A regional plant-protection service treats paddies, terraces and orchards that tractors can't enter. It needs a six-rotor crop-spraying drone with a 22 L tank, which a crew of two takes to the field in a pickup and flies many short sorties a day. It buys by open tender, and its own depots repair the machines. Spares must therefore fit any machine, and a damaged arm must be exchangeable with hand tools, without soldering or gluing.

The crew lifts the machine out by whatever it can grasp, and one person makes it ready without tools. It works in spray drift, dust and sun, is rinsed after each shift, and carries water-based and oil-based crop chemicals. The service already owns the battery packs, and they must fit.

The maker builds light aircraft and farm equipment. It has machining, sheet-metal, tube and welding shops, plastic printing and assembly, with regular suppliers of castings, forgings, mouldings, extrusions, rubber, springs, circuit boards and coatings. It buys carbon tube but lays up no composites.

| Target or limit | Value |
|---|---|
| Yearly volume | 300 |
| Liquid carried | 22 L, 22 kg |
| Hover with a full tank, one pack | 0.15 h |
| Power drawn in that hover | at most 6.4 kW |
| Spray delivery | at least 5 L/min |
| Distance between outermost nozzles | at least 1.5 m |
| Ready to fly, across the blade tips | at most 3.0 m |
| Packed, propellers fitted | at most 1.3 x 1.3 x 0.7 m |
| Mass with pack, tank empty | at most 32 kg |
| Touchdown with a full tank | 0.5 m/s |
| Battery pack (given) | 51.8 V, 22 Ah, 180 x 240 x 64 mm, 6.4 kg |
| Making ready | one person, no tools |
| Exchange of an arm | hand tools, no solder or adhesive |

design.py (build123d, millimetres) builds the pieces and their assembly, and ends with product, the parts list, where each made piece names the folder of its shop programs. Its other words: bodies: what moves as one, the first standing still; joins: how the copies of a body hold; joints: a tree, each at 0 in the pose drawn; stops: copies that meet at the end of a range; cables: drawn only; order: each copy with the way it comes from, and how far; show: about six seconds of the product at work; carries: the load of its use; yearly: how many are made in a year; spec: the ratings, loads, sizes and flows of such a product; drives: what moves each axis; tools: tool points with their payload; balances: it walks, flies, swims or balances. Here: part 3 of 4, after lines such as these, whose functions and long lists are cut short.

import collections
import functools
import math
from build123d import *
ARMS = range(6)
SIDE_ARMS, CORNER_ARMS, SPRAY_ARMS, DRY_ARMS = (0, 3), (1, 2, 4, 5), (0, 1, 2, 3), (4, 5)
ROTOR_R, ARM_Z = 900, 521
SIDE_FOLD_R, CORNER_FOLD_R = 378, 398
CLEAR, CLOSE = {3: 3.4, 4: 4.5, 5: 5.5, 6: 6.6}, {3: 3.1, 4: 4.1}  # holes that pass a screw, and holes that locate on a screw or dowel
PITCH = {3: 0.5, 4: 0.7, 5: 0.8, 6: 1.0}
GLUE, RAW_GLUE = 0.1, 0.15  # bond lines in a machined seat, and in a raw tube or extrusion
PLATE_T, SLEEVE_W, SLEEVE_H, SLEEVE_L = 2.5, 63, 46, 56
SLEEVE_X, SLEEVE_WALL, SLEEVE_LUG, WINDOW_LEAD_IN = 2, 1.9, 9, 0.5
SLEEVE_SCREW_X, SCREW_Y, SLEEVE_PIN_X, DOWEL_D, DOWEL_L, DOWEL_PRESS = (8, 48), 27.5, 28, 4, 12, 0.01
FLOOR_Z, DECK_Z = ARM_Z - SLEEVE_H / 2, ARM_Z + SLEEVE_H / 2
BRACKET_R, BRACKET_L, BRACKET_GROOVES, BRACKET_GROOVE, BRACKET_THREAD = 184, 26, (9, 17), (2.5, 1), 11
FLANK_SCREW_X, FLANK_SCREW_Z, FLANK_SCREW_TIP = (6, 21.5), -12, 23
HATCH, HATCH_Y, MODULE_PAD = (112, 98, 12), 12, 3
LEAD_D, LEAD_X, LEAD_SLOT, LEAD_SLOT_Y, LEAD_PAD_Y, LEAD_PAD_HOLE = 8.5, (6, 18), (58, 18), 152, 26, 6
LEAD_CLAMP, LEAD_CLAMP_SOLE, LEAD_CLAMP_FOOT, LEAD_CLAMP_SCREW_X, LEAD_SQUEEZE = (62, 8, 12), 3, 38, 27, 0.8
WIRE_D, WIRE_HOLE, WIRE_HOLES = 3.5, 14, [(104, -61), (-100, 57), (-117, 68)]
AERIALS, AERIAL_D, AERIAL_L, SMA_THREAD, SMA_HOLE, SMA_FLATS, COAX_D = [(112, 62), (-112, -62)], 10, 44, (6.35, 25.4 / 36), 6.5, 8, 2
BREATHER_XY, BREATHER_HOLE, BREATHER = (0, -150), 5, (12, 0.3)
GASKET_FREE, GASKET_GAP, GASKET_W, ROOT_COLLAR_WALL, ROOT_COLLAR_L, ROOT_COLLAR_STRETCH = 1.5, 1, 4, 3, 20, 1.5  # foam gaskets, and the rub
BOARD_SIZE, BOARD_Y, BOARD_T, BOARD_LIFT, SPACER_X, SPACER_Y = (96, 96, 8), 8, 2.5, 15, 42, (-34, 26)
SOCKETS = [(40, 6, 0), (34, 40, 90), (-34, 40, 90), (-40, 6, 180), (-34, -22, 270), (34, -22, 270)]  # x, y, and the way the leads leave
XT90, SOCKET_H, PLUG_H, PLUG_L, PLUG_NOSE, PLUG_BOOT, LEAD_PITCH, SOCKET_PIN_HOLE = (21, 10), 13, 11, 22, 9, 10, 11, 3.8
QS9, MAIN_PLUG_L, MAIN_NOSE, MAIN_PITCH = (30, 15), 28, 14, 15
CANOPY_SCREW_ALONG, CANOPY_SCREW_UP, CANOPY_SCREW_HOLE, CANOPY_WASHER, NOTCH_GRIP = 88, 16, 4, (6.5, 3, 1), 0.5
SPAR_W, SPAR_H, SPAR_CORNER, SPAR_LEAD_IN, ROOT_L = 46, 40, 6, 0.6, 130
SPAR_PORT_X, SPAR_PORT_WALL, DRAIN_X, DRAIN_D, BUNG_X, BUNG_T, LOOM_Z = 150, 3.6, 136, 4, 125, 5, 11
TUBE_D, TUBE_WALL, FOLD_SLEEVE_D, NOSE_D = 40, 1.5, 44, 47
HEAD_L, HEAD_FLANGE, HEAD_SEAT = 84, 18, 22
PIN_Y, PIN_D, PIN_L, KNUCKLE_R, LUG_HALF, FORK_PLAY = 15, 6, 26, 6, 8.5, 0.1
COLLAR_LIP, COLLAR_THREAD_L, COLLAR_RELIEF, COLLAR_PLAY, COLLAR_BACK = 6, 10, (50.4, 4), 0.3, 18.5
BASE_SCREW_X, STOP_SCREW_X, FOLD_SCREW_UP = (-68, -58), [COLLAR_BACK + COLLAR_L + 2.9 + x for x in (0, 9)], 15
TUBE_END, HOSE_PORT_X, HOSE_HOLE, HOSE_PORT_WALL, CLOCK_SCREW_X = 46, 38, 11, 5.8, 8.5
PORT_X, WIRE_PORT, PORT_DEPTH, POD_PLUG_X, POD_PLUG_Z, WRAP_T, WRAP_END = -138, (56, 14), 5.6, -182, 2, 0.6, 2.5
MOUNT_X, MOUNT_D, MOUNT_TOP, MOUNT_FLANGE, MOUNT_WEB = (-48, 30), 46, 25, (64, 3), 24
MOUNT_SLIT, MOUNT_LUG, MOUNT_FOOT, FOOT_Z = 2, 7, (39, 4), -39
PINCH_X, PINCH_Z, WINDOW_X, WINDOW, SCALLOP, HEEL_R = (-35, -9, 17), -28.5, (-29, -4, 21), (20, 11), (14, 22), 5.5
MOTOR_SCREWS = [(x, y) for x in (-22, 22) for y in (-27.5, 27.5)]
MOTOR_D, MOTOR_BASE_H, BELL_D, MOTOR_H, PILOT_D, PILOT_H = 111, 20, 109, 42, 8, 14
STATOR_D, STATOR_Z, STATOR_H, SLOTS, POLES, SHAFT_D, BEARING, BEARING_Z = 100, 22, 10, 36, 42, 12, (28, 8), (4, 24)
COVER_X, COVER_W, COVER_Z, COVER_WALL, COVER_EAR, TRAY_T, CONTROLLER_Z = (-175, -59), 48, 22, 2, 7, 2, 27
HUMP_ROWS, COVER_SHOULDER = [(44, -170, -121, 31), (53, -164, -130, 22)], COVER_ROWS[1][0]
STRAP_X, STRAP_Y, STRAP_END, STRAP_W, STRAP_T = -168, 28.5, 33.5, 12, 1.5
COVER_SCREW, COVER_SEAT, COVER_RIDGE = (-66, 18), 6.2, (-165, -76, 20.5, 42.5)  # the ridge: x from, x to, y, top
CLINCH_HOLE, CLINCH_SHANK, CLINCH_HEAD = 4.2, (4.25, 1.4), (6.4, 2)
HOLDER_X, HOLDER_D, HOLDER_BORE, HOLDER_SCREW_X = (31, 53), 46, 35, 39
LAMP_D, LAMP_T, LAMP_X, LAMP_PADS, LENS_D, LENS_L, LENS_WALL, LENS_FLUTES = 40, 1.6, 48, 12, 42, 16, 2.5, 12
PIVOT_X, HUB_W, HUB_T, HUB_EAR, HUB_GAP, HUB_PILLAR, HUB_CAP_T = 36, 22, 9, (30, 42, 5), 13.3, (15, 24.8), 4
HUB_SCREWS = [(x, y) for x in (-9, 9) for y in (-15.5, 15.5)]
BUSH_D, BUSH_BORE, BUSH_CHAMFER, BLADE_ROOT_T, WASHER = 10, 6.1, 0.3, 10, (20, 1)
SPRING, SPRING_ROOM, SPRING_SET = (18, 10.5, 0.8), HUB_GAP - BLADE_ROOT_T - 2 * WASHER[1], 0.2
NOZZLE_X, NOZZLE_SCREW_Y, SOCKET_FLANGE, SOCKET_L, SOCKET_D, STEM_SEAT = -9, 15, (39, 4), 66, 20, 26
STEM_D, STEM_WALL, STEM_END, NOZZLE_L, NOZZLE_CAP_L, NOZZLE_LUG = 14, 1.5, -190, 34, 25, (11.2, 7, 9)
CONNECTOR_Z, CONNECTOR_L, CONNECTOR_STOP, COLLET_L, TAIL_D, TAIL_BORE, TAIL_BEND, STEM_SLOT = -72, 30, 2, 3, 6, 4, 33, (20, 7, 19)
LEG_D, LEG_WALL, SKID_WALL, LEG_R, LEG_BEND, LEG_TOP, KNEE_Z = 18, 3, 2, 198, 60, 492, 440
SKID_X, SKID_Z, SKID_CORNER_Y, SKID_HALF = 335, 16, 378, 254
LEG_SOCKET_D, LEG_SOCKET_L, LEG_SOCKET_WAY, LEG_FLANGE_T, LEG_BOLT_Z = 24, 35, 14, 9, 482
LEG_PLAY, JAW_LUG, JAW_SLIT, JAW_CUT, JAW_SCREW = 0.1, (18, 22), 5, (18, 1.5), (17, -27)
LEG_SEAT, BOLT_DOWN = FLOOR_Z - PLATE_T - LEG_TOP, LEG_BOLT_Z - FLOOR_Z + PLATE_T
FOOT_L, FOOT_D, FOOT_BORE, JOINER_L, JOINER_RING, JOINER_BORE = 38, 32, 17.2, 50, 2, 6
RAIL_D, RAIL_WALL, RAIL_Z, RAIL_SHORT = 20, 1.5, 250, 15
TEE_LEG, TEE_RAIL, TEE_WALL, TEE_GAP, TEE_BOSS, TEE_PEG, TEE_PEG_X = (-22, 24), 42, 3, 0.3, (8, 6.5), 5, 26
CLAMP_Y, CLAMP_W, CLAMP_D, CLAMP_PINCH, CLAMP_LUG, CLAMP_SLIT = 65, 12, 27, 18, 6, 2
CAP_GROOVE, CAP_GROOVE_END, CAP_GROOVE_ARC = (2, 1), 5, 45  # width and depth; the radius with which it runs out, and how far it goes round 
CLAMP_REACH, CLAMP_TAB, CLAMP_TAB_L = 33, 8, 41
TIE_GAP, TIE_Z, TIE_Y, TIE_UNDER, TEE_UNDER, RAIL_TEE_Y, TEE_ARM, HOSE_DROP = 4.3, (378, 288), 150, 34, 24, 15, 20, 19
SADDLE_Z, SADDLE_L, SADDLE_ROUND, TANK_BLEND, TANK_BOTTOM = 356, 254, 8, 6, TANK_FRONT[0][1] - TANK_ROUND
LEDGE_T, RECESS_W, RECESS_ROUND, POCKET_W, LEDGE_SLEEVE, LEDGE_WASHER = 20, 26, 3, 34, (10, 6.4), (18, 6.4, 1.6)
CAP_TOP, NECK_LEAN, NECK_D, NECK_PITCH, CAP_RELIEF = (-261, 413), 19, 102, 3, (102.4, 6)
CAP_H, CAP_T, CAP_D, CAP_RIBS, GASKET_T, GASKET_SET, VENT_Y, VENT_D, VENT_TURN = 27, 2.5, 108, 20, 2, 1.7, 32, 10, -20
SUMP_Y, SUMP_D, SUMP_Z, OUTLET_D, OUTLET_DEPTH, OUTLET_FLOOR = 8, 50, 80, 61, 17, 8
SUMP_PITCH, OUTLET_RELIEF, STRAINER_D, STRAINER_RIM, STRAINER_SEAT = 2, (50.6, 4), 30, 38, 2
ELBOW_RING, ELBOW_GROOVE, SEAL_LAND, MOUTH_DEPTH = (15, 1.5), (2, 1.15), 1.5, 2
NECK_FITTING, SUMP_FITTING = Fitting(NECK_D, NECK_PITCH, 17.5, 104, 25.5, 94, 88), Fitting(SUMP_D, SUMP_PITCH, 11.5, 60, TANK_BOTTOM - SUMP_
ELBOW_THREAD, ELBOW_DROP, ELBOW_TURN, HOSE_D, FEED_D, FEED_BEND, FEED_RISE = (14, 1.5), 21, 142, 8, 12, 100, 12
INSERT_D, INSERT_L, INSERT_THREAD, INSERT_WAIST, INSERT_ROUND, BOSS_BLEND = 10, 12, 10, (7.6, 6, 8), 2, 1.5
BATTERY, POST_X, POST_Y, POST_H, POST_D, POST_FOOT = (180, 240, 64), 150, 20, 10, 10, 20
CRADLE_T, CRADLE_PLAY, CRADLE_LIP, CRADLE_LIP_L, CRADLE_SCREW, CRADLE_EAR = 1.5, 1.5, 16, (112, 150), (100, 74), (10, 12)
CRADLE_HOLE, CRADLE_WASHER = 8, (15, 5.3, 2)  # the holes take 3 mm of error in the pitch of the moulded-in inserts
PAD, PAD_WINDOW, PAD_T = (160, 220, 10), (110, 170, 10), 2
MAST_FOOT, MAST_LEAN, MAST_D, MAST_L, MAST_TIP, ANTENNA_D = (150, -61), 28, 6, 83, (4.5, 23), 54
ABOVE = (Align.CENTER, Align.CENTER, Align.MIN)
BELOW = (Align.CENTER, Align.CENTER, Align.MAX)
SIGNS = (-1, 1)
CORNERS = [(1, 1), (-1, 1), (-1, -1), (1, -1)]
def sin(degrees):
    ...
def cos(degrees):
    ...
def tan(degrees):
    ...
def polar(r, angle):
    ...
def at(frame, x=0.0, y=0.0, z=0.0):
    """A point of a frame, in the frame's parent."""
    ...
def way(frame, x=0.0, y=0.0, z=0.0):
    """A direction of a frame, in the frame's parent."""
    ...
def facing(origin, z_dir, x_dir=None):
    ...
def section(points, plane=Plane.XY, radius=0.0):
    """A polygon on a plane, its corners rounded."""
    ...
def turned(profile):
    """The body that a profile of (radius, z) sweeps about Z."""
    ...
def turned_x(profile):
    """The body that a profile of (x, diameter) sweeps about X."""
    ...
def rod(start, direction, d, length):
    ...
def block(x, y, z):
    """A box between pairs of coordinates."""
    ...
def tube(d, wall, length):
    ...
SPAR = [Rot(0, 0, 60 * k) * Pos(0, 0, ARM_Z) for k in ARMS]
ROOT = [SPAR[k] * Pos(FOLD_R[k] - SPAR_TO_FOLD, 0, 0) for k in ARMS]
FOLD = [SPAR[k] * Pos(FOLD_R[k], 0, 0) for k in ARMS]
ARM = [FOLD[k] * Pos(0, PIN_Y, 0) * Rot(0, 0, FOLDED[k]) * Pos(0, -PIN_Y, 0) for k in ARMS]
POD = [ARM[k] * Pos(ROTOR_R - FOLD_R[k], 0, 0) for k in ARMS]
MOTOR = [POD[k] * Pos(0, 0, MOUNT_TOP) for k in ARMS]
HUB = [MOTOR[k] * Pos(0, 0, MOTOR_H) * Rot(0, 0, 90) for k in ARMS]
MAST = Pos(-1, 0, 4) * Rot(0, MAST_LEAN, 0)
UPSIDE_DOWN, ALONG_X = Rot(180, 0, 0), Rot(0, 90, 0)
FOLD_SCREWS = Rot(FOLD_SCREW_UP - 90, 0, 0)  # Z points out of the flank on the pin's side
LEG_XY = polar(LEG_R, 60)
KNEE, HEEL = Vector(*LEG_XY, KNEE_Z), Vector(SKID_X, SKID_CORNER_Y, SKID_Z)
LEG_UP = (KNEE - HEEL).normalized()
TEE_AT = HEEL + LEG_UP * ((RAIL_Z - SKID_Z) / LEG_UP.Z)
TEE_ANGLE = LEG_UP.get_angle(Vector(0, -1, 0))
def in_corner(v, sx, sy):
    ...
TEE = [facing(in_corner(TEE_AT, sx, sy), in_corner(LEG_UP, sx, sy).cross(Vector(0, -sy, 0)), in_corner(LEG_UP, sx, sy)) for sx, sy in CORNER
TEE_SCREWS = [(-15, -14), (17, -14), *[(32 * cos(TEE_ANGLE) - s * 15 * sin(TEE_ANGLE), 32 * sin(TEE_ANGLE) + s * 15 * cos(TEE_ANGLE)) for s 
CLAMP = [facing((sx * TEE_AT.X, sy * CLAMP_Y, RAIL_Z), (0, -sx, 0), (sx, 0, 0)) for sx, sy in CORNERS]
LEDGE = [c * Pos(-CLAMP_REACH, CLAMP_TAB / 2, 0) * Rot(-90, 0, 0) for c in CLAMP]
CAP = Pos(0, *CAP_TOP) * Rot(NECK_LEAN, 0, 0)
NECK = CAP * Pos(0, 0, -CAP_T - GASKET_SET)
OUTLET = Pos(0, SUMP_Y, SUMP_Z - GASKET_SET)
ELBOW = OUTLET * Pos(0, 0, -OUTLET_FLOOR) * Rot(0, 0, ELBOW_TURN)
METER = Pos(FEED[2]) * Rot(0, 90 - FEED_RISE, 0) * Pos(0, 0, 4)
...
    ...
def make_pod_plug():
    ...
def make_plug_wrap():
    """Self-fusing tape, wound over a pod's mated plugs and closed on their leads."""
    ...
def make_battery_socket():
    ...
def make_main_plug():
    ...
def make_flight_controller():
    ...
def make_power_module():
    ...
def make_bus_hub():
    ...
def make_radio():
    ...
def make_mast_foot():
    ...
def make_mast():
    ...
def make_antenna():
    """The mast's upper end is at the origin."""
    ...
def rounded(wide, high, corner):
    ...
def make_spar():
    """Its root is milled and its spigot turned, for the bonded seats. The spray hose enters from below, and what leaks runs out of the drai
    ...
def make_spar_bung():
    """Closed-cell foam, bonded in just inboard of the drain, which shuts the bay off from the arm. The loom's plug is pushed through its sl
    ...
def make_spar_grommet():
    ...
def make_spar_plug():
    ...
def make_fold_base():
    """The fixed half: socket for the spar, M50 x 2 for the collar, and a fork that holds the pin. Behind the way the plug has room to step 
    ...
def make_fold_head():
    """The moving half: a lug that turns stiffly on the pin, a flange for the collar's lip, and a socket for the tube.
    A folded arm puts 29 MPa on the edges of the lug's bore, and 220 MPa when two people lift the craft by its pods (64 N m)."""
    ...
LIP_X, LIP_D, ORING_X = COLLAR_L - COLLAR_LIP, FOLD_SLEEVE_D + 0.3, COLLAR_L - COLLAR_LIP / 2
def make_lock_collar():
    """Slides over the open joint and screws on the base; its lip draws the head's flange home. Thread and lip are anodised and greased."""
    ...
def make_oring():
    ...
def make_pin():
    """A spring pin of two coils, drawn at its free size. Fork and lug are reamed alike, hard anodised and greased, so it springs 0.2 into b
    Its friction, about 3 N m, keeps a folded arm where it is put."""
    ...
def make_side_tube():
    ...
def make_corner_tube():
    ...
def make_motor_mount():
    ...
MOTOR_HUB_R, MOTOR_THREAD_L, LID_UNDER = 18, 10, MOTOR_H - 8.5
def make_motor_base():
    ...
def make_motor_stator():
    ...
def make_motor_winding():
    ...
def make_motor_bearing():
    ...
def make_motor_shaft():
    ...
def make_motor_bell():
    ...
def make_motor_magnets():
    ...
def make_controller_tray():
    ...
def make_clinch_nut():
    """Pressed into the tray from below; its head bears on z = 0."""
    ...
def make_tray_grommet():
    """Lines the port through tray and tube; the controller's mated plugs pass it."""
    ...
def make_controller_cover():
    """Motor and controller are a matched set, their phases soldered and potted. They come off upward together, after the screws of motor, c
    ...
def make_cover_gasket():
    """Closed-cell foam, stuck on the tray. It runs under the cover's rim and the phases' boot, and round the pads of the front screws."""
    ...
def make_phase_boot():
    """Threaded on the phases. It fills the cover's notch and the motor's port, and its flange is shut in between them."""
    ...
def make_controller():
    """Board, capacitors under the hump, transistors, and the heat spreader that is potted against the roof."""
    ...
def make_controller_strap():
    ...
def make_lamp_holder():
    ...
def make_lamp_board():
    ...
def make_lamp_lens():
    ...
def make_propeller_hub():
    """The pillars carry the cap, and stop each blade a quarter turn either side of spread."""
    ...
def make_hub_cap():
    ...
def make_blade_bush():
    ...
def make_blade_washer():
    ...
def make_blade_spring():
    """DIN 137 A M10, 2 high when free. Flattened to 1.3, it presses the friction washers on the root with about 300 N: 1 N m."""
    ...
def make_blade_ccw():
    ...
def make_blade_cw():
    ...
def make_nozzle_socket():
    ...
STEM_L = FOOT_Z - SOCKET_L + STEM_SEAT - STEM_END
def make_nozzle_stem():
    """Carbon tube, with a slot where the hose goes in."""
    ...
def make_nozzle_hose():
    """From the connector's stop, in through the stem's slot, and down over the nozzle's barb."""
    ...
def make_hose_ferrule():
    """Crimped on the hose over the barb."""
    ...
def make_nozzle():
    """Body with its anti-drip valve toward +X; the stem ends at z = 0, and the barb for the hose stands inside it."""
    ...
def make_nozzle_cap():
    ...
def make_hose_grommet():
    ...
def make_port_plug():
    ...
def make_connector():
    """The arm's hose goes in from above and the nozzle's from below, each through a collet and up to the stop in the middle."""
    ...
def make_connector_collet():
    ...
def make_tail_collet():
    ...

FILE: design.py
def make_hose_tee():
    """Its run lies along X, and its branch points down."""
    with BuildPart() as tee:
        add(rod((-TEE_ARM, 0, 0), (1, 0, 0), 14, 2 * TEE_ARM))
        Cylinder(6.8, TEE_ARM, align=BELOW)
        add(rod((-TEE_ARM, 0, 0), (1, 0, 0), HOSE_D, 2 * TEE_ARM), mode=Mode.SUBTRACT)
        Cylinder(HOSE_D / 2 - 0.1, TEE_ARM, align=BELOW, mode=Mode.SUBTRACT)
    return tee.part


# ================================================================ Landing gear

def leg_points(hand):
    return [in_corner(p, hand, 1) for p in (Vector(*LEG_XY, LEG_TOP), KNEE, HEEL, Vector(SKID_X, SKID_HALF + JOINER_RING, SKID_Z))]


def leg_hole(hand):
    """Where the socket's bolt enters a leg, its direction, size and depth. The leg has no other hole."""
    out = Vector(hand * cos(60), sin(60), 0)
    return Vector(hand * LEG_XY[0], LEG_XY[1], LEG_BOLT_Z) + out * (LEG_D / 2), -out, CLEAR[4], LEG_D + 2


def leg(hand):
    """The rear leg on that side; half a turn makes it the front leg of the other side."""
    with BuildPart() as part:
        with BuildLine() as path:
            points = leg_points(hand)
            reach = [LEG_BEND * tan((b - a).get_angle(c - b) / 2) for a, b, c in zip(points, points[1:], points[2:])]
            here = points[0]
            for corner, after, t in zip(points[1:], points[2:], reach):
                heading = (corner - here).normalized()
                start, end = corner - heading * t, corner + (after - corner).normalized() * t
                Line(here, start)
                TangentArc(start, end, tangent=heading)
                here = end
            Line(here, points[-1])
        with BuildSketch(Plane(origin=points[0], z_dir=(0, 0, -1))):
            Circle(LEG_D / 2)
            Circle(LEG_D / 2 - LEG_WALL, mode=Mode.SUBTRACT)
        sweep(path=path.line)
        start, direction, d, depth = leg_hole(hand)
        add(rod(start - direction, direction, d, depth), mode=Mode.SUBTRACT)
    return part.part


def make_leg_a():
    return leg(1)


def make_leg_b():
    return leg(-1)


def leg_lobes(low, high, corner):
    """The boss, and a bar across it between two places on Y."""
    with BuildSketch() as boss:
        Circle(LEG_SOCKET_D / 2)
    return [boss.sketch, Pos(0, (low + high) / 2) * rounded(JAW_LUG[0], high - low, corner)]


def leg_outline(*bar):
    with BuildSketch() as outline:
        add(leg_lobes(*bar))
        fillet([v for v in outline.vertices() if abs(math.hypot(v.X, v.Y) - LEG_SOCKET_D / 2) < 0.01 and abs(v.Y) > 1], 7)
    return outline.sketch


LEG_FLANGE, LEG_JAWS = (-SCREW_Y - 6, SCREW_Y + 6, 6), (0, JAW_LUG[1], 2)


def make_leg_socket():
    """Hangs from z = 0; X runs along the spar. A slit and a cross cut free two jaws, which the pinch screw draws on to the leg. The cross bolt above them is only a keeper."""
    (down, thick), (y, z), far = JAW_CUT, JAW_SCREW, JAW_LUG[1] + 1
    with BuildPart() as socket:
        extrude(leg_outline(*LEG_FLANGE), LEG_FLANGE_T, (0, 0, -1))
        extrude(leg_outline(*LEG_JAWS), LEG_SOCKET_L, (0, 0, -1))
        r, way_r = (LEG_D + LEG_PLAY) / 2, LEG_SOCKET_WAY / 2
        add(turned([(0, 0), (way_r, 0), (way_r, -LEG_SEAT), (r, -LEG_SEAT), (r, 0.5 - LEG_SOCKET_L), (r + 0.5, -LEG_SOCKET_L), (0, -LEG_SOCKET_L)]), mode=Mode.SUBTRACT)
        add(block((-JAW_SLIT / 2, JAW_SLIT / 2), (0, far), (-down - thick, -LEG_SOCKET_L)), mode=Mode.SUBTRACT)
        add(block((-far, far), (0, far), (-down, -down - thick)), mode=Mode.SUBTRACT)
        with GridLocations(0, 2 * SCREW_Y, 1, 2):
            Hole(CLEAR[4] / 2)
        add(rod((-20, 0, BOLT_DOWN), (1, 0, 0), CLEAR[4], 40), mode=Mode.SUBTRACT)
        add(rod((0, y, z), (1, 0, 0), CLEAR[4], far), mode=Mode.SUBTRACT)
        add(rod((0, y, z), (-1, 0, 0), 4, far), mode=Mode.SUBTRACT)
    return socket.part


def make_skid():
    return tube(LEG_D, SKID_WALL, 2 * SKID_HALF)


RAIL_L = 2 * round(TEE_AT.Y - RAIL_SHORT)
RAIL_HOLES, PEG_HOLE = [RAIL_L / 2 + s * (TEE_AT.Y - TEE_PEG_X) for s in SIGNS], TEE_PEG + 0.2


def make_rail():
    with BuildPart() as rail:
        add(tube(RAIL_D, RAIL_WALL, RAIL_L))
        for z in RAIL_HOLES:
            add(rod((-RAIL_D, 0, z), (1, 0, 0), PEG_HOLE, 2 * RAIL_D), mode=Mode.SUBTRACT)
    return rail.part


def joiner_half(wall):
    """(x, diameter) from the joiner's ring to the end of the spigot for a tube of that wall."""
    d = LEG_D - 2 * wall - 2 * RAW_GLUE
    return [(JOINER_RING / 2, LEG_D - 0.4), (JOINER_RING / 2, d), (JOINER_L / 2 - 1, d), (JOINER_L / 2, d - 1)]


def make_skid_joiner():
    """The leg goes on its +X end."""
    outside = [(-x, d) for x, d in joiner_half(SKID_WALL)[::-1]] + joiner_half(LEG_WALL)
    return turned_x(outside + [(JOINER_L / 2, JOINER_BORE), (-JOINER_L / 2, JOINER_BORE)])


def foot_body():
    half = [(6, FOOT_D), (7.5, FOOT_D - 4), (9, FOOT_D - 4), (10, FOOT_D - 1), (14, FOOT_D - 2), (FOOT_L / 2, FOOT_D - 9)]
    return turned_x([(-FOOT_L / 2, 0), *[(-x, d) for x, d in half[::-1]], *half, (FOOT_L / 2, 0)])


def make_foot():
    with BuildPart() as foot:
        add(foot_body())
        add(rod((-FOOT_L / 2, 0, 0), (1, 0, 0), FOOT_BORE, FOOT_L), mode=Mode.SUBTRACT)
    return foot.part


def tee_body(side):
    """Half of a rail tee as a solid, on that side of z = 0. The leg runs along X."""
    boss, high = TEE_BOSS
    with BuildPart() as body:
        for (start, end), d, angle in ((TEE_LEG, LEG_D, 0), ((0, TEE_RAIL), RAIL_D, TEE_ANGLE)):
            with BuildPart() as sleeve:
                with BuildSketch(Plane.XY.offset(side * TEE_GAP)):
                    with Locations(Rot(0, 0, angle) * Pos((start + end) / 2, 0)):
                        Rectangle(end - start, 40)
                extrude(amount=side * 15, taper=2)
                with Locations(Rot(0, 0, angle) * ALONG_X):
                    Cylinder(d / 2 + TEE_WALL - (0.1 if angle else -1), 120, mode=Mode.INTERSECT)
        fillet([e for e in body.edges(Select.NEW) if abs(e.center().Z) > 2 * TEE_GAP], 0.8)
        with BuildSketch(Plane.XY.offset(side * TEE_GAP)):
            with Locations(*TEE_SCREWS):
                Circle(boss / 2)
        extrude(amount=side * high, taper=2)
    return body.part


def tee_half(side, hole):
    with BuildPart() as half:
        add(tee_body(side))
        add(rod((-40, 0, 0), (1, 0, 0), LEG_D, 80), mode=Mode.SUBTRACT)
        add(rod((0, 0, 0), (*polar(1, TEE_ANGLE), 0), RAIL_D, 60), mode=Mode.SUBTRACT)
        with Locations(*TEE_SCREWS):
            Hole(hole / 2)
        # The pegs key the rail and fix its length; as the legs spread downward, it can't slip down them
        add(rod((*polar(TEE_PEG_X, TEE_ANGLE), side * (RAIL_D / 2 + 1.5)), (0, 0, -side), TEE_PEG, 3.5))
    return half.part


def make_tee_cap():
    return tee_half(1, 3.2)

def make_tee_shell():
    return tee_half(-1, 2.4)


def clamp_lobes(side):
    """Half of a tank clamp, inboard (-1) or outboard (1): the lugs for its screws, the eye, and inboard the tab for the tank."""
    tab, end, face, lug = CLAMP_TAB / 2, CLAMP_PINCH + 5, side * CLAMP_SLIT / 2, side * CLAMP_LUG
    with BuildSketch() as eye:
        Circle(CLAMP_D / 2)
        with Locations((face - side * CLAMP_D / 2, 0)):
            Rectangle(CLAMP_D, 2 * CLAMP_D, mode=Mode.SUBTRACT)
    lobes = [section([(face, -end), (lug, -end), (lug, end), (face, end)][::side], radius=1), eye.sketch]
    return lobes + [section([(-CLAMP_TAB_L, tab), (-CLAMP_TAB_L, -tab), (lug, -tab), (lug, tab)], radius=1)] * (side < 0)


def clamp_outline(side):
    with BuildSketch() as outline:
        add(clamp_lobes(side))
        on_eye = [v for v in outline.vertices() if abs(math.hypot(v.X, v.Y) - CLAMP_D / 2) < 0.01]
        fillet([v for v in on_eye if abs(abs(v.Y) - CLAMP_TAB / 2) < 0.01 or abs(abs(v.X) - CLAMP_LUG) < 0.01], 3.2)
    return outline.sketch


def clamp_half(side, hole):
    with BuildPart() as half:
        extrude(clamp_outline(side), CLAMP_W / 2, (0, 0, 1), both=True)
        Cylinder(RAIL_D / 2, CLAMP_W, mode=Mode.SUBTRACT)
        for s in SIGNS:
            add(rod((0, s * CLAMP_PINCH, 0), (side, 0, 0), hole, CLAMP_LUG), mode=Mode.SUBTRACT)
    return half.part


def make_tank_clamp():
    """The tank's ledge rests on its tab, which points inward and is tapped M6."""
    with BuildPart() as clamp:
        add(clamp_half(-1, 4))
        add(rod((-CLAMP_REACH, -CLAMP_TAB, 0), (0, 1, 0), 6, 2 * CLAMP_TAB), mode=Mode.SUBTRACT)
    return clamp.part


CAP_GROOVE_R = CLAMP_D / 2 - CAP_GROOVE[1] + CAP_GROOVE_END


def make_clamp_cap():
    with BuildPart() as cap:
        add(clamp_half(1, CLEAR[4]))
        with BuildSketch():
            SlotArc(Edge.make_circle(CAP_GROOVE_R, start_angle=-CAP_GROOVE_ARC, end_angle=CAP_GROOVE_ARC), 2 * CAP_GROOVE_END)
        extrude(amount=CAP_GROOVE[0] / 2, both=True, mode=Mode.SUBTRACT)
    return cap.part


def cable_tie(d):
    """Round a tube on Z and the hose beside it on +X."""
    off = d / 2 + TIE_GAP
    with BuildPart() as tie:
        with BuildSketch():
            for grow, mode in ((1, Mode.ADD), (0, Mode.SUBTRACT)):
                r, s = d / 2 + grow, HOSE_D / 2 + 0.2 + grow
                slope = math.degrees(math.acos((r - s) / off))
                a, b = Vector(*polar(r, slope)), Vector(off, 0) + Vector(*polar(s, slope))
                with BuildLine():
                    ThreePointArc(a, (-r, 0), (a.X, -a.Y))
                    ThreePointArc(b, (off + s, 0), (b.X, -b.Y))
                    Line(a, b)
                    Line((a.X, -a.Y), (b.X, -b.Y))
                make_face(mode=mode)
        extrude(amount=1.8, both=True)
        with Locations((off + HOSE_D / 2 + 3, 0)):
            Box(5, 6, 6)
    return tie.part


def make_cable_tie():
    return cable_tie(LEG_D)


def make_rail_tie():
    return cable_tie(RAIL_D)


# ================================================================ Screws

def make_screw(d, length, head):
    """ISO 4762 ("cap"), ISO 7380 ("button") or a pan-head tapping screw; the head bears on z = 0."""
    r = d / 2
    if head == "cap":
        across, high, key = {3: 5.5, 4: 7}[d], d, {3: 2.5, 4: 3}[d]
        top = [(across / 2, 0.9 * high), (across / 2 - 0.1 * d, high)]
    else:
        across, high, key = {2.9: (5.5, 2.4, 1.8), 3: (5.7, 1.65, 2), 4: (7.6, 2.2, 2.5), 5: (9.5, 2.75, 3), 6: (10.5, 3.3, 4)}[d]
        top = [(across / 2, 0.15 * high), (0.42 * across, 0.55 * high), (0.24 * across, high)]
    with BuildPart() as screw:
        add(turned([(0, -length), (r - 0.12 * d, -length), (r, 0.12 * d - length), (r, 0), (across / 2, 0), *top, (0, high)]))
        with BuildSketch(Plane.XY.offset(high)):
            RegularPolygon(key / 2, 6, major_radius=False)
        extrude(amount=-0.55 * high, mode=Mode.SUBTRACT)
    return screw.part


def make_lock_nut():
    with BuildPart() as nut:
        with BuildSketch():
            RegularPolygon(3.5, 6, major_radius=False)
        extrude(amount=3.2)
        Cylinder(3.3, 5, align=ABOVE)
        Hole(2)
    return nut.part


# ================================================================ Places

def screws_at(frame, points, turn=Rot()):
    return [frame * Pos(*p) * turn for p in points]


def each(frames, points, turn=Rot()):
    return [place for frame in frames for place in screws_at(frame, points, turn)]


FROM_MINUS_Y = Rot(90, 0, 0)
UNDER, DECK_TOP, BOARD = Pos(0, 0, FLOOR_Z - PLATE_T), Pos(0, 0, DECK_Z + PLATE_T), Pos(0, 0, FLOOR_Z + BOARD_LIFT)
BOARD_TOP = FLOOR_Z + BOARD_LIFT + BOARD_T
ARM_SOCKET = [socket_frame(*socket, BOARD_TOP) for socket in SOCKETS]
POD_PLUG = each(POD, [(POD_PLUG_X, 0, POD_PLUG_Z)], FROM_MINUS_Y)
SLEEVE = each(ROOT, [(SLEEVE_X, 0, 0)])
BRACKET = [SPAR[k] * Pos(BRACKET_R, 0, 0) for k in CORNER_ARMS]
LEG_SOCKET = [SPAR[k] * Pos(LEG_R, 0, FLOOR_Z - PLATE_T - ARM_Z) for k in CORNER_ARMS]
FOOT = [Pos(sx * SKID_X, sy * (SKID_HALF + JOINER_RING / 2), SKID_Z) * Rot(0, 0, 90 * sy) for sx, sy in CORNERS]
SIDES = (1, -1)
MAST_BASE = Pos(*MAST_FOOT, FLOOR_Z)
ANTENNA = Pos(at(MAST_BASE * MAST, 0, 0, MAST_L))
SPRAY_PODS = [POD[k] for k in SPRAY_ARMS]
NOZZLE = each(SPRAY_PODS, [(NOZZLE_X, 0, STEM_END)])
CONNECTOR = each(SPRAY_PODS, [(HOSE_PORT_X, 0, CONNECTOR_Z)])
HOSE_PORT, SPAR_PORT = each(POD, [(HOSE_PORT_X, 0, -HOLDER_D / 2)]), each(ROOT, [(SPAR_PORT_X, 0, -SPAR_H / 2)])
ACROSS_X = facing((0, 0, 0), (1, 0, 0), (0, 1, 0))
FLOOR = Pos(0, 0, FLOOR_Z)
LEAD_CLAMP_AT = FLOOR * Pos(0, LEAD_SLOT_Y)
PIVOT = [HUB[k] * Pos(s * PIVOT_X, 0, HUB_T) for k in ARMS for s in SIDES]
BLADE = [p * Pos(0, 0, WASHER[1] + BLADE_ROOT_T / 2) * Rot(0, 0, 90) for p in PIVOT]
RAIL = [facing((s * TEE_AT.X, RAIL_L / 2, RAIL_Z), (0, -1, 0), way(tee, 0, 0, 1)) for s, tee in zip(SIDES, TEE)]
CRADLE = Pos(0, 0, SADDLE_Z)
BATTERY_AT = CRADLE * Pos(0, 0, CRADLE_T + PAD_T)
STRAP_AT = Pos(0, POST_Y, SADDLE_Z + POST_H)
MAIN_PLUG = [facing((s * 66, 240, 340), (1, 0, 0), (0, 0, 1)) for s in SIDES]
CAP_AT = CAP * Rot(0, 0, VENT_TURN)
MODULES = [DECK_TOP * Pos(x, y) * Rot(0, 0, turn) for x, y, turn in ((0, -62, 0), (-78, 0, -90), (78, 0, 90), (*spar_xy(1, 110, 0), 150))]


def on_leg(sx, sy, z):
    """A frame on a leg at that height: Z up the leg, X toward the hose on its inner side."""
    up = in_corner(LEG_UP, sx, sy)
    return facing(in_corner(HEEL + LEG_UP * ((z - SKID_Z) / LEG_UP.Z), sx, sy), up, Vector(-sx * up.Z, 0, sx * up.X))


def on_rail(sx, sy, y, under=TIE_UNDER):
    """A frame on a rail: Z toward its end at sy, X toward the hose under it."""
    return facing((sx * TEE_AT.X, y, RAIL_Z), (0, sy, 0), (-sx * sin(under), 0, -cos(under)))


def on_flanks(frames, xs, half, z):
    """Screws that go into both flanks of each frame."""
    return [frame * Pos(x, s * half, z) * Rot(-90 * s, 0, 0) for frame in frames for s in SIGNS for x in xs]


TIE = [on_leg(*corner, z) for corner in CORNERS for z in TIE_Z]
RAIL_TIE = [on_rail(sx, sy, sy * TIE_Y) for sx, sy in CORNERS]
HOSE_TEE = [Pos(0, 240, 205), *[Pos(at(on_rail(s, 1, RAIL_TEE_Y, TEE_UNDER), HOSE_DROP)) * Rot(0, 0, 90) for s in SIDES]]
TEE_MOUTHS = [Rot(0, turn, 0) * Pos(0, 0, TEE_ARM) for turn in (90, 180, 270)]
DOWEL = [sleeve * Rot(flip, 0, 0) * Pos(SLEEVE_PIN_X, s * SCREW_Y, SLEEVE_H / 2 - SLEEVE_LUG) for sleeve in SLEEVE for flip in (0, 180) for s in SIGNS]

# Each kind of screw: its standard, and where its copies bear. Machine screws in metal go in with medium threadlocker.
SCREWS = {
    "Deck screw": ("ISO7380", 4, 10, screws_at(DECK_TOP, SLEEVE_HOLES)),
    "Floor screw": ("ISO7380", 4, 10, screws_at(UNDER, SLEEVE_HOLES, UPSIDE_DOWN)),
    "Spacer screw": ("ISO7380", 3, 8, screws_at(UNDER, SPACER_HOLES, UPSIDE_DOWN)),
    "Sleeve screw": ("ISO7380", 4, 6, on_flanks(SLEEVE, [SLEEVE_PIN_X], SLEEVE_WAIST, 0)),
    "Bracket screw": ("ISO4762", 3, 10, on_flanks(BRACKET, FLANK_SCREW_X, FLANK_SCREW_TIP + 10, FLANK_SCREW_Z)),
    "Board screw": ("ISO7380", 3, 8, screws_at(BOARD * Pos(0, 0, BOARD_T), SPACER_HOLES)),
    "Clip screw": ("ISO7380", 3, 6, screws_at(UNDER, CLIP_HOLES, UPSIDE_DOWN)),
    "Canopy screw": ("ISO7380", 3, 6, each(CANOPY_SCREWS, [(0, 0, CANOPY_WASHER[2])])),
    "Mast screw": ("TAPPING", 2.9, 9.5, screws_at(UNDER, MAST_HOLES, UPSIDE_DOWN)),
    "Socket screw": ("ISO4762", 4, 20, each(LEG_SOCKET, [(0, s * SCREW_Y, -LEG_FLANGE_T) for s in SIGNS], UPSIDE_DOWN)),
    "Leg bolt": ("ISO4762", 4, 30, each(LEG_SOCKET, [(LEG_SOCKET_D / 2, 0, BOLT_DOWN)], ALONG_X)),
    "Jaw screw": ("ISO4762", 4, 20, each(LEG_SOCKET, [(JAW_LUG[0] / 2, *JAW_SCREW)], ALONG_X)),
    "Saddle screw": ("TAPPING", 2.9, 13, screws_at(UNDER, SADDLE_HOLES, UPSIDE_DOWN)),
    "Bar screw": ("TAPPING", 2.9, 16, screws_at(LEAD_CLAMP_AT, [(s * LEAD_CLAMP_SCREW_X, LEAD_CLAMP[1], LEAD_CLAMP_SOLE + LEAD_CLAMP[2] / 2) for s in SIGNS], Rot(-90, 0, 0))),
    "Tee screw": ("TAPPING", 2.9, 13, each(TEE, [(x, y, TEE_GAP + TEE_BOSS[1]) for x, y in TEE_SCREWS])),
    "Clamp screw": ("ISO4762", 4, 12, each(CLAMP, [(CLAMP_LUG, s * CLAMP_PINCH, 0) for s in SIGNS], ALONG_X)),
    "Tank screw": ("ISO7380", 6, 30, each(LEDGE, [(0, 0, LEDGE_T + LEDGE_WASHER[2])])),
    "Tray screw": ("ISO7380", 5, 12, screws_at(CRADLE * Pos(0, 0, CRADLE_T + CRADLE_WASHER[2]), CRADLE_HOLES)),
    "Pump screw": ("ISO7380", 5, 10, each(PUMP_SCREWS, [(0, 0, 2)])),
    "Post screw": ("ISO7380", 5, 20, screws_at(STRAP_AT, [(s * POST_X, 0, 1.8) for s in SIGNS])),
    "Base screw": ("ISO7380", 3, 6, each([fold * FOLD_SCREWS for fold in FOLD], [(x, 0, FOLD_SLEEVE_D / 2) for x in BASE_SCREW_X])),
    "Stop screw": ("ISO7380", 3, 4, each([arm * FOLD_SCREWS for arm in ARM], [(x, 0, FOLD_SLEEVE_D / 2) for x in STOP_SCREW_X])),
    "Clocking screw": ("ISO7380", 3, 5, each(POD, [(CLOCK_SCREW_X, -MOUNT_D / 2, 0)], FROM_MINUS_Y)),
    "Pinch screw": ("ISO4762", 4, 16, each(POD, [(x, -MOUNT_SLIT / 2 - MOUNT_LUG, PINCH_Z) for x in PINCH_X], FROM_MINUS_Y)),
    "Motor screw": ("ISO4762", 4, 12, each(POD, [(x, y, COVER_Z - TRAY_T * (x < 0)) for x, y in MOTOR_SCREWS], UPSIDE_DOWN)),
    "Cover screw": ("ISO4762", 3, 20, each(POD, [(COVER_SCREW[0], s * COVER_SCREW[1], COVER_SHOULDER) for s in SIGNS])),
    "Strap screw": ("ISO4762", 3, 10, each(POD, [(STRAP_X, s * STRAP_Y, COVER_Z - TRAY_T - STRAP_T) for s in SIGNS], UPSIDE_DOWN)),
    "Holder screw": ("ISO7380", 3, 5, each(POD, [(HOLDER_SCREW_X, -HOLDER_D / 2, 0)], FROM_MINUS_Y)),
    "Nozzle screw": ("ISO4762", 3, 8, each(SPRAY_PODS, [(NOZZLE_X, s * NOZZLE_SCREW_Y, FOOT_Z - SOCKET_FLANGE[1]) for s in SIGNS], UPSIDE_DOWN)),
    "Stem screw": ("ISO4762", 3, 8, each(NOZZLE, [(-NOZZLE_LUG[2] / 2, -NOZZLE_LUG[0], NOZZLE_LUG[1])], Rot(0, -90, 0))),
    "Hub screw": ("ISO4762", 4, 12, each(HUB, [(x, y, HUB_EAR[2]) for x, y in HUB_SCREWS])),
    "Pivot screw": ("ISO7380", 6, 25, each(PIVOT, [(0, 0, HUB_GAP + HUB_CAP_T)])),
}


def screws(name):
    standard, d, length, places = SCREWS[name]
    return copies(make_screw(d, length, "cap" if standard == "ISO4762" else "button"), places)


def copies(piece, places):
    return [place * piece for place in places]


if __name__ == "__main__":
    assembly = Compound(children=[
        UNDER * make_lower_plate(),  # Lower plate-1
        UNDER * Pos(0, LEAD_SLOT_Y) * make_lead_grommet(),  # Lead grommet-1
        *copies(make_wire_grommet(), screws_at(UNDER, WIRE_HOLES)),  # Wire grommet
        LEAD_CLAMP_AT * make_lead_saddle(),  # Lead saddle-1
        LEAD_CLAMP_AT * make_lead_bar(),  # Lead bar-1
        FLOOR * Pos(*BREATHER_XY) * make_breather(),  # Breather-1
        FLOOR * make_canopy_gasket(),  # Canopy gasket-1
        *copies(make_aerial_socket(), screws_at(FLOOR, AERIALS)),  # Aerial socket
        *copies(make_aerial_nut(), screws_at(UNDER, AERIALS, UPSIDE_DOWN)),  # Aerial nut
        *copies(make_aerial(), screws_at(FLOOR * Pos(0, 0, SMA_IN_AERIAL - SMA_L), AERIALS, UPSIDE_DOWN)),  # Aerial
        Pos(0, 0, DECK_Z) * make_upper_plate(),  # Upper plate-1
        DECK_TOP * Pos(0, HATCH_Y) * UPSIDE_DOWN * make_hatch_trim(),  # Hatch trim-1
        make_canopy(),  # Canopy-1
        *copies(make_canopy_clip(), CLIP),  # Canopy clip
        *copies(make_canopy_washer(), CANOPY_SCREWS),  # Canopy washer
        *copies(make_spacer(), screws_at(FLOOR, SPACER_HOLES)),  # Spacer
        BOARD * make_power_board(),  # Power board-1
        *copies(make_arm_socket(), ARM_SOCKET),  # Arm socket
        *copies(make_arm_plug(), each(ARM_SOCKET, [(SOCKET_H, 0, 0)])),  # Arm plug
        MODULES[0] * make_flight_controller(),  # Flight controller-1
        MODULES[1] * make_power_module(),  # Power module-1
        MODULES[2] * make_bus_hub(),  # Bus hub-1
        MODULES[3] * make_radio(),  # Radio-1
        MAST_BASE * make_mast_foot(),  # Mast foot-1
        MAST_BASE * MAST * make_mast(),  # Mast-1
        ANTENNA * make_antenna(),  # Antenna-1
        *copies(make_spar(), ROOT),  # Spar
        *copies(make_spar_bung(), each(ROOT, [(BUNG_X, 0, 0)], ACROSS_X)),  # Spar bung
        *copies(make_spar_grommet(), [SPAR_PORT[k] for k in SPRAY_ARMS]),  # Spar grommet
        *copies(make_spar_plug(), [SPAR_PORT[k] for k in DRY_ARMS]),  # Spar plug
        *copies(make_root_collar(), [spar * Pos(r, 0, 0) for spar, r in zip(SPAR, ROOT_COLLAR_R)]),  # Root collar
        *copies(make_root_sleeve(), SLEEVE),  # Root sleeve
        *copies(make_dowel(), DOWEL),  # Sleeve dowel
        *copies(make_leg_bracket(), BRACKET),  # Leg bracket
        *copies(make_fold_base(), FOLD),  # Fold base
        *copies(make_pin(), each(FOLD, [(0, PIN_Y, -PIN_L / 2)])),  # Fold pin
        *copies(make_fold_head(), ARM),  # Fold head
        *copies(make_lock_collar(), each(ARM, [(COLLAR_BACK, 0, 0)])),  # Lock collar
        *copies(make_oring(), each(ARM, [(COLLAR_BACK + ORING_X, 0, 0)], ALONG_X)),  # Collar O-ring
        *copies(make_side_tube(), [ARM[k] for k in SIDE_ARMS]),  # Side tube
        *copies(make_corner_tube(), [ARM[k] for k in CORNER_ARMS]),  # Corner tube
        *copies(make_motor_mount(), POD),  # Motor mount
        *copies(make_motor_base(), MOTOR),  # Motor base
        *copies(make_motor_stator(), MOTOR),  # Motor stator
        *copies(make_motor_winding(), MOTOR),  # Motor winding
        *copies(make_motor_bearing(), each(MOTOR, [(0, 0, z) for z in BEARING_Z])),  # Motor bearing
        *copies(make_motor_shaft(), MOTOR),  # Motor shaft
        *copies(make_motor_bell(), MOTOR),  # Motor bell
        *copies(make_motor_magnets(), MOTOR),  # Motor magnets
        *copies(make_controller_tray(), each(POD, [(0, 0, COVER_Z - TRAY_T)])),  # Controller tray
        *copies(make_clinch_nut(), each(POD, [(COVER_SCREW[0], s * COVER_SCREW[1], COVER_Z - TRAY_T) for s in SIGNS])),  # Clinch nut
        *copies(make_tray_grommet(), each(POD, [(PORT_X, 0, COVER_Z)], UPSIDE_DOWN)),  # Tray grommet
        *copies(make_pod_socket(), each(POD_PLUG, [(-PLUG_L, 0, 0)])),  # Pod socket
        *copies(make_pod_plug(), POD_PLUG),  # Pod plug
        *copies(make_plug_wrap(), POD_PLUG),  # Plug wrap
        *copies(make_cover_gasket(), each(POD, [(0, 0, COVER_Z)])),  # Cover gasket
        *copies(make_phase_boot(), POD),  # Phase boot
        *copies(make_controller_cover(), POD),  # Controller cover
        *copies(make_controller(), POD),  # Speed controller
        *copies(make_controller_strap(), each(POD, [(STRAP_X, 0, 0)])),  # Controller strap
        *copies(make_lamp_holder(), POD),  # Lamp holder
        *copies(make_lamp_board(), each(POD, [(LAMP_X, 0, 0)], ALONG_X)),  # Lamp board
        *copies(make_lamp_lens(), each(POD, [(LAMP_X + LAMP_T, 0, 0)], ALONG_X)),  # Lamp lens
        *copies(make_propeller_hub(), HUB),  # Propeller hub
        *copies(make_hub_cap(), each(HUB, [(0, 0, HUB_T + HUB_GAP)])),  # Hub cap
        *copies(make_blade_bush(), PIVOT),  # Blade bush
        *copies(make_blade_washer(), each(PIVOT, [(0, 0, 0), (0, 0, WASHER[1] + BLADE_ROOT_T)])),  # Blade washer
        *copies(make_blade_spring(), each(PIVOT, [(0, 0, HUB_GAP - SPRING_ROOM - SPRING_SET / 2)])),  # Blade spring
        *copies(make_blade_ccw(), [b for n, b in enumerate(BLADE) if n // 2 % 2 == 0]),  # Blade CCW
        *copies(make_blade_cw(), [b for n, b in enumerate(BLADE) if n // 2 % 2 == 1]),  # Blade CW
        *copies(make_nozzle_socket(), each(SPRAY_PODS, [(NOZZLE_X, 0, FOOT_Z)])),  # Nozzle socket
        *copies(make_nozzle_stem(), NOZZLE),  # Nozzle stem
        *copies(make_nozzle(), NOZZLE),  # Nozzle body
        *copies(make_nozzle_cap(), NOZZLE),  # Nozzle cap
        *copies(make_nozzle_hose(), SPRAY_PODS),  # Nozzle hose
        *copies(make_hose_ferrule(), each(NOZZLE, [(0, 0, 1)])),  # Hose ferrule
        *copies(make_hose_grommet(), [HOSE_PORT[k] for k in SPRAY_ARMS]),  # Hose grommet
        *copies(make_port_plug(), [HOSE_PORT[k] for k in DRY_ARMS]),  # Port plug
        *copies(make_connector(), CONNECTOR),  # Hose connector
        *copies(make_connector_collet(), each(CONNECTOR, [(0, 0, CONNECTOR_L / 2)])),  # Connector collet
        *copies(make_tail_collet(), each(CONNECTOR, [(0, 0, -CONNECTOR_L / 2)], UPSIDE_DOWN)),  # Tail collet
        *copies(make_leg_socket(), LEG_SOCKET),  # Leg socket
        *copies(make_leg_a(), [Rot(), Rot(0, 0, 180)]),  # Leg A
        *copies(make_leg_b(), [Rot(), Rot(0, 0, 180)]),  # Leg B
        *copies(make_lock_nut(), each(LEG_SOCKET, [(-LEG_SOCKET_D / 2, 0, BOLT_DOWN)], Rot(0, -90, 0))),  # Leg nut
        *copies(make_skid(), [Pos(s * SKID_X, SKID_HALF, SKID_Z) * FROM_MINUS_Y for s in SIDES]),  # Skid
        *copies(make_skid_joiner(), FOOT),  # Skid joiner
        *copies(make_foot(), FOOT),  # Foot
        *copies(make_rail(), RAIL),  # Rail
        *copies(make_tee_shell(), TEE),  # Tee shell
        *copies(make_tee_cap(), TEE),  # Tee cap
        *copies(make_tank_clamp(), CLAMP),  # Tank clamp
        *copies(make_clamp_cap(), CLAMP),  # Clamp cap
        *copies(make_cable_tie(), TIE),  # Cable tie
        *copies(make_rail_tie(), RAIL_TIE),  # Rail tie
        make_tank(),  # Tank-1
        *copies(make_insert(), INSERTS),  # Tank insert
        *copies(make_ledge_sleeve(), LEDGE),  # Ledge sleeve
        *copies(make_ledge_washer(), each(LEDGE, [(0, 0, LEDGE_T)])),  # Ledge washer
        CAP_AT * make_cap(),  # Filler cap-1
        CAP * Pos(0, 0, -CAP_T - GASKET_T) * make_cap_gasket(),  # Cap gasket-1
        CAP_AT * Pos(0, VENT_Y, 0) * make_vent(),  # Vent-1
        NECK * UPSIDE_DOWN * make_filler_neck(),  # Filler neck-1
        Pos(0, SUMP_Y, SUMP_Z) * make_sump(),  # Sump-1
        OUTLET * make_outlet_cap(),  # Outlet cap-1
        OUTLET * make_outlet_gasket(),  # Outlet gasket-1
        OUTLET * make_strainer(),  # Strainer-1

        ELBOW * make_elbow(),  # Elbow-1
        ELBOW * Pos(30, 0, -ELBOW_DROP) * ALONG_X * make_collet(),  # Elbow collet-1
        ELBOW * Pos(0, 0, -ELBOW_GROOVE[1] / 2) * make_elbow_oring(),  # Elbow O-ring-1
        ELBOW * make_feed_tube(),  # Feed tube-1
        ELBOW * METER * make_flow_meter(),  # Flow meter-1
        PUMP * make_pump(),  # Pump-1
        *copies(make_hose_tee(), HOSE_TEE),  # Hose tee
        *copies(make_connector_collet(), [tee * mouth for tee in HOSE_TEE for mouth in TEE_MOUTHS]),  # Tee collet
        CRADLE * make_battery_tray(),  # Battery tray-1
        *copies(make_tray_washer(), screws_at(CRADLE * Pos(0, 0, CRADLE_T), CRADLE_HOLES)),  # Tray washer
        CRADLE * Pos(0, 0, CRADLE_T) * make_battery_pad(),  # Battery pad-1
        BATTERY_AT * make_battery(),  # Battery-1
        *copies(make_strap_post(), POST_SEATS),  # Strap post
        STRAP_AT * make_battery_strap(),  # Battery strap-1
        *copies(make_battery_socket(), MAIN_PLUG),  # Battery socket
        *copies(make_main_plug(), each(MAIN_PLUG, [(MAIN_PLUG_L, 0, 0)])),  # Main plug
        *screws("Deck screw"),  # Deck screw
        *screws("Floor screw"),  # Floor screw
        *screws("Spacer screw"),  # Spacer screw
        *screws("Sleeve screw"),  # Sleeve screw
        *screws("Bracket screw"),  # Bracket screw
        *screws("Board screw"),  # Board screw
        *screws("Clip screw"),  # Clip screw
        *screws("Canopy screw"),  # Canopy screw
        *screws("Mast screw"),  # Mast screw
        *screws("Socket screw"),  # Socket screw
        *screws("Leg bolt"),  # Leg bolt
        *screws("Jaw screw"),  # Jaw screw
        *screws("Saddle screw"),  # Saddle screw
        *screws("Bar screw"),  # Bar screw
        *screws("Tee screw"),  # Tee screw
        *screws("Clamp screw"),  # Clamp screw
        *screws("Tank screw"),  # Tank screw
        *screws("Tray screw"),  # Tray screw
        *screws("Pump screw"),  # Pump screw
        *screws("Post screw"),  # Post screw
        *screws("Base screw"),  # Base screw
        *screws("Stop screw"),  # Stop screw
        *screws("Clocking screw"),  # Clocking screw
        *screws("Pinch screw"),  # Pinch screw
        *screws("Motor screw"),  # Motor screw
        *screws("Cover screw"),  # Cover screw
        *screws("Strap screw"),  # Strap screw
        *screws("Holder screw"),  # Holder screw
        *screws("Nozzle screw"),  # Nozzle screw
        *screws("Stem screw"),  # Stem screw
        *screws("Hub screw"),  # Hub screw
        *screws("Pivot screw"),  # Pivot screw
    ])


# ================================================================ The product

def one(piece, k=0):
    return f"{piece}-{k + 1}"


def some(piece, count, k=0):
    """The k-th set of so many copies."""
    return [one(piece, count * k + i) for i in range(count)]


def tube_of(k):
    return one("Side tube", SIDE_ARMS.index(k)) if k in SIDE_ARMS else one("Corner tube", CORNER_ARMS.index(k))


def spar_port_of(k):
    return one("Spar grommet", SPRAY_ARMS.index(k)) if k in SPRAY_ARMS else one("Spar plug", DRY_ARMS.index(k))


def hose_port_of(k):
    return one("Hose grommet", SPRAY_ARMS.index(k)) if k in SPRAY_ARMS else one("Port plug", DRY_ARMS.index(k))


def blade_of(k, i):
    return one("Blade CW" if k % 2 else "Blade CCW", k // 2 * 2 + i)


LEGS = ["Leg A-1", "Leg B-1", "Leg A-2", "Leg B-2"]
UP, DOWN = Vector(0, 0, 1), Vector(0, 0, -1)


def made(name, material, finish, **more):
    return {name: {"folder": name.lower().replace(" ", "_"), "material": material, "finish": finish, **more}}


def bought(name, what, material, finish, grams, **more):
    return {name: {"bought": what, "material": material, "finish": finish, "grams": grams, **more}}


def rubber_bush(name, opening, grams, kind="open"):
    return bought(name, f"two-flanged rubber grommet for an opening of {opening} mm, {kind}", "rubber EPDM", "black rubber", grams)


def carbon_tube(name, d, wall, length):
    return bought(name, f"roll-wrapped twill carbon tube {d} x {d - 2 * wall:g}, {length} long", "carbon fibre", CARBON, round(1.55e-3 * math.pi * (d - wall) * wall * length))


def yellow_plug(name, what, grams):
    return bought(name, what, "PA6", "#f2b01e plastic", grams)


def thread(male, d, pitch, start, end):
    return {"male": male, "d": d, "pitch": pitch, "from": list(start), "to": list(end)}


ALU, SHEET, CAST_ALU, NYLON = "aluminium 6061-T6", "aluminium 5052-H32", "aluminium A380", "PA6-GF30"
HARD_ALU, SEAL, PLATE_BLACK = "aluminium 7075-T6", "rubber FKM", "#303236 anodised"
BLACK, CARBON, PLASTIC, MILKY = "#232428 anodised", "#303236 plastic", "#1e1f22 plastic", "#eeede6 plastic"
MOTOR_UNIT, NOZZLE_UNIT = "outrunner motor 10010, 100 rpm/V, 36 slots, 42 poles", "flat fan nozzle 110-03 with 4 mm hose barb, anti-drip valve and bayonet cap"
CONNECTOR_UNIT, TEE_UNIT, ELBOW_UNIT = "push-in reducer 8 to 6 mm", "push-in tee 8 mm", "push-in elbow M14 x 1.5 to 12 mm"
ARM_RATING, MAIN_RATING = "45 A, 90 A peak, with two signal pins", "160 A, 300 A peak, with shrouded contacts"

PIECES = {
    **made("Lower plate", ALU, PLATE_BLACK), **made("Upper plate", ALU, PLATE_BLACK), **made("Canopy", "ABS", "#1f4482 paint"),
    **made("Canopy clip", SHEET, BLACK), **made("Power board", "FR4", "green"), **made("Mast foot", "PA12", PLASTIC), **made("Mast", HARD_ALU, BLACK),
    **made("Spar", CAST_ALU, "#303236 paint"), **made("Root sleeve", ALU, BLACK), **made("Leg bracket", ALU, BLACK),
    **made("Fold base", HARD_ALU, BLACK), **made("Fold head", HARD_ALU, BLACK), **made("Lock collar", ALU, BLACK),
    **made("Motor mount", ALU, BLACK), **made("Battery tray", SHEET, BLACK),
    **made("Controller tray", SHEET, BLACK), **made("Controller cover", CAST_ALU, "#232428 paint"), **made("Controller strap", SHEET, BLACK),
    **made("Lamp holder", ALU, BLACK), **made("Lamp board", "FR4", "white"), **made("Lamp lens", "PC", "clear"),
    **made("Propeller hub", ALU, BLACK), **made("Hub cap", ALU, BLACK), **made("Blade bush", "stainless steel 303", "stainless steel"),
    **made("Nozzle socket", NYLON, PLASTIC), **made("Strap post", ALU, BLACK),
    **made("Leg socket", ALU, BLACK), **made("Leg A", ALU, BLACK), **made("Leg B", ALU, BLACK),
    **made("Skid", ALU, BLACK), **made("Skid joiner", ALU, "aluminium"), **made("Foot", "rubber EPDM", "black rubber"), **made("Rail", ALU, BLACK),
    **made("Tee shell", NYLON, PLASTIC), **made("Tee cap", NYLON, PLASTIC), **made("Tank clamp", ALU, BLACK), **made("Clamp cap", ALU, BLACK),
    **made("Lead saddle", "PA12", PLASTIC), **made("Lead bar", "PA12", PLASTIC), **made("Root collar", "rubber EPDM", "black rubber"), **made("Phase boot", "rubber EPDM", "black rubber"),
    **made("Cover gasket", "foam", "black rubber"), **made("Spar bung", "foam", "black rubber"),
    **made("Tank", "HDPE", MILKY), **made("Filler cap", "PP", "#1e96f0 plastic", threads=[thread(False, NECK_D, NECK_PITCH, (0, 0, -CAP_H), (0, 0, -CAP_T - CAP_RELIEF[1]))]),
    **made("Filler neck", "HDPE", MILKY, threads=[thread(True, NECK_D, NECK_PITCH, (0, 0, 0), (0, 0, NECK_FITTING.thread_l))]),
    **made("Sump", "HDPE", MILKY, threads=[thread(True, SUMP_D, SUMP_PITCH, (0, 0, 0), (0, 0, SUMP_FITTING.thread_l))]),
    **made("Outlet cap", "HDPE", MILKY, threads=[thread(False, SUMP_D, SUMP_PITCH, (0, 0, OUTLET_DEPTH), (0, 0, OUTLET_RELIEF[1])),
                                                 thread(False, *ELBOW_THREAD, (0, 0, -OUTLET_FLOOR), (0, 0, -STRAINER_SEAT))]),
    **made("Cap gasket", SEAL, "black rubber"), **made("Outlet gasket", SEAL, "black rubber"), **made("Battery pad", "rubber EPDM", "black rubber"),
    **carbon_tube("Side tube", TUBE_D, TUBE_WALL, ROTOR_R - SIDE_FOLD_R + TUBE_END - HEAD_SEAT),
    **carbon_tube("Corner tube", TUBE_D, TUBE_WALL, ROTOR_R - CORNER_FOLD_R + TUBE_END - HEAD_SEAT), **carbon_tube("Nozzle stem", STEM_D, STEM_WALL, STEM_L),
    **bought("Motor base", MOTOR_UNIT, "aluminium", BLACK, 140, threads=[thread(False, 4, PITCH[4], (x, y, 0), (x, y, MOTOR_THREAD_L)) for x, y in MOTOR_SCREWS]),
    **bought("Motor stator", MOTOR_UNIT, "steel", "steel", 190), **bought("Motor winding", MOTOR_UNIT, "copper", "copper", 150),
    **bought("Motor bearing", MOTOR_UNIT, "steel", "steel", 21), **bought("Motor shaft", MOTOR_UNIT, "stainless steel", "stainless steel", 43),
    **bought("Motor bell", MOTOR_UNIT, "aluminium", BLACK, 80, threads=[thread(False, 4, PITCH[4], (-y, x, MOTOR_H), (-y, x, LID_UNDER)) for x, y in HUB_SCREWS]),
    **bought("Motor magnets", MOTOR_UNIT, "steel", "#232428 paint", 105),
    **bought("Speed controller", "field-oriented speed controller 14S 120 A, potted, with 12 V lamp output, soldered to its motor", "aluminium", "#2f5d3a plastic", 110),
    **bought("Clinch nut", "self-clinching nut M3 for a hole of 4.2 mm", "stainless steel 303", "stainless steel", 0.5,
             threads=[thread(False, 3, PITCH[3], (0, 0, -CLINCH_HEAD[1]), (0, 0, CLINCH_SHANK[1]))]),
    **bought("Blade CCW", "folding propeller blade 34 x 11.5 in, anticlockwise", NYLON, "#44464a plastic", 105),
    **bought("Blade CW", "folding propeller blade 34 x 11.5 in, clockwise", NYLON, "#44464a plastic", 105),
    **bought("Blade washer", "nylon friction washer 10.2 x 20 x 1", "PA6", PLASTIC, 0.3),
    **bought("Blade spring", "curved spring washer DIN 137 A, 10.5 x 18 x 0.8", "stainless spring steel 301", "stainless steel", 1.1, flexible=True),
    **bought("Nozzle body", NOZZLE_UNIT, "acetal (POM)", PLASTIC, 28, threads=[thread(False, 3, PITCH[3], *[(x, -NOZZLE_LUG[0], NOZZLE_LUG[1]) for x in (0.5, NOZZLE_LUG[2] / 2)])]),
    **bought("Nozzle cap", NOZZLE_UNIT, "acetal (POM)", "#d8282a plastic", 10),
    **bought("Hose connector", CONNECTOR_UNIT, "acetal (POM)", PLASTIC, 5), **bought("Connector collet", CONNECTOR_UNIT, "acetal (POM)", "#2a5fd8 plastic", 0.4),
    **bought("Tail collet", CONNECTOR_UNIT, "acetal (POM)", "#2a5fd8 plastic", 0.3), **bought("Nozzle hose", f"polyurethane hose {TAIL_D} x {TAIL_BORE}", "TPU", "clear", 2.6),
    **bought("Hose ferrule", f"crimp ferrule for a hose of {TAIL_D} mm", "stainless steel 304", "stainless steel", 1),
    **bought("Elbow", ELBOW_UNIT, "acetal (POM)", PLASTIC, 24, threads=[thread(True, *ELBOW_THREAD, (0, 0, 0), (0, 0, 6))]),
    **bought("Elbow collet", ELBOW_UNIT, "acetal (POM)", "#2a5fd8 plastic", 0.7),
    **bought("Feed tube", "polyurethane hose 12 x 8", "TPU", "clear", 5), **bought("Flow meter", "turbine flow meter 0.3 to 10 L/min, 5 V, with push-in ports", "acetal (POM)", PLASTIC, 35),
    **bought("Pump", "brushless diaphragm pump 5.5 L/min 0.58 MPa, 60 V 180 W, with push-in ports", NYLON, PLASTIC, 300),
    **rubber_bush("Hose grommet", HOSE_HOLE, 0.7, f"split, for a hose of {HOSE_D} mm"), **rubber_bush("Spar grommet", HOSE_HOLE, 0.5, f"split, for a hose of {HOSE_D} mm"),
    **rubber_bush("Port plug", HOSE_HOLE, 1, "blind"), **rubber_bush("Spar plug", HOSE_HOLE, 0.8, "blind"), **rubber_bush("Tray grommet", f"{WIRE_PORT[0]} x {WIRE_PORT[1]}", 1.7),
    **rubber_bush("Wire grommet", WIRE_HOLE, 0.9, f"split, for a lead of {WIRE_D} mm"), **rubber_bush("Lead grommet", f"{LEAD_SLOT[0]} x {LEAD_SLOT[1]}", 4.4, f"split, for four leads of {LEAD_D} mm"),
    **bought("Canopy gasket", f"self-adhesive closed-cell EPDM foam strip {GASKET_W} x {GASKET_FREE}", "foam", "black rubber", 1),
    **bought("Plug wrap", "self-fusing silicone tape 25 x 0.3", "silicone", "black rubber", 2.7), **bought("Breather", f"self-adhesive vent membrane {BREATHER[0]} mm on a polyester backing", "PET", "white plastic", 0.03),
    **bought("Aerial socket", "sealed SMA bulkhead socket on a coaxial lead", "brass", "brass", 4, threads=[thread(True, *SMA_THREAD, (0, 0, -SMA_L), (0, 0, -1))]),
    **bought("Aerial nut", "hexagon nut 1/4-36 UNS", "brass", "brass", 0.4, threads=[thread(False, *SMA_THREAD, (0, 0, 0), (0, 0, SMA_NUT))]),
    **bought("Aerial", "stub aerial 2.4 GHz with SMA plug", "TPE", PLASTIC, 6, threads=[thread(False, *SMA_THREAD, (0, 0, 0), (0, 0, SMA_IN_AERIAL))]),
    **bought("Tray washer", "heavy washer DIN 7349 for M5", "stainless steel 304", "stainless steel", 2.4),
    **bought("Hatch trim", "rubber edge trim for 2.5 mm sheet, 400 long", "rubber EPDM", "black rubber", 2.5),
    **bought("Hose tee", TEE_UNIT, "acetal (POM)", PLASTIC, 8), **bought("Tee collet", TEE_UNIT, "acetal (POM)", "#2a5fd8 plastic", 0.4),
    **bought("Strainer", "tank outlet strainer 50 mesh", "PP", "white plastic", 5), **bought("Vent", "tank breather valve 10 mm", "silicone", "white plastic", 2),
    **bought("Tank insert", "closed-end knurled brass insert M5 x 12 for moulding in", "brass", "brass", 5.5, threads=[thread(False, 5, PITCH[5], (0, 0, 0), (0, 0, -INSERT_THREAD))]),
    **bought("Ledge sleeve", "knurled compression limiter for M6, 10 x 20, for moulding in", "stainless steel 304", "stainless steel", 7.3),
    **bought("Ledge washer", "large washer ISO 7093 for M6", "stainless steel 304", "stainless steel", 2.8),
    **bought("Battery", "lithium polymer pack 14S 51.8 V 22 Ah 25C with protection board, slow 400 A fuse and thermistor", "plastic", "#26272c plastic", 6400),
    **bought("Battery strap", "webbing strap 25 mm with cam buckle and eyelets", "fabric", PLASTIC, 30),
    **bought("Spacer", "nylon hexagon spacer M3 x 15", "PA6", PLASTIC, 0.5, threads=[thread(False, 3, PITCH[3], (0, 0, 0), (0, 0, BOARD_LIFT))]),
    **yellow_plug("Arm socket", f"XT90(2+2) upright board socket {ARM_RATING}", 8), **yellow_plug("Arm plug", f"XT90(2+2) angled plug {ARM_RATING}", 10),
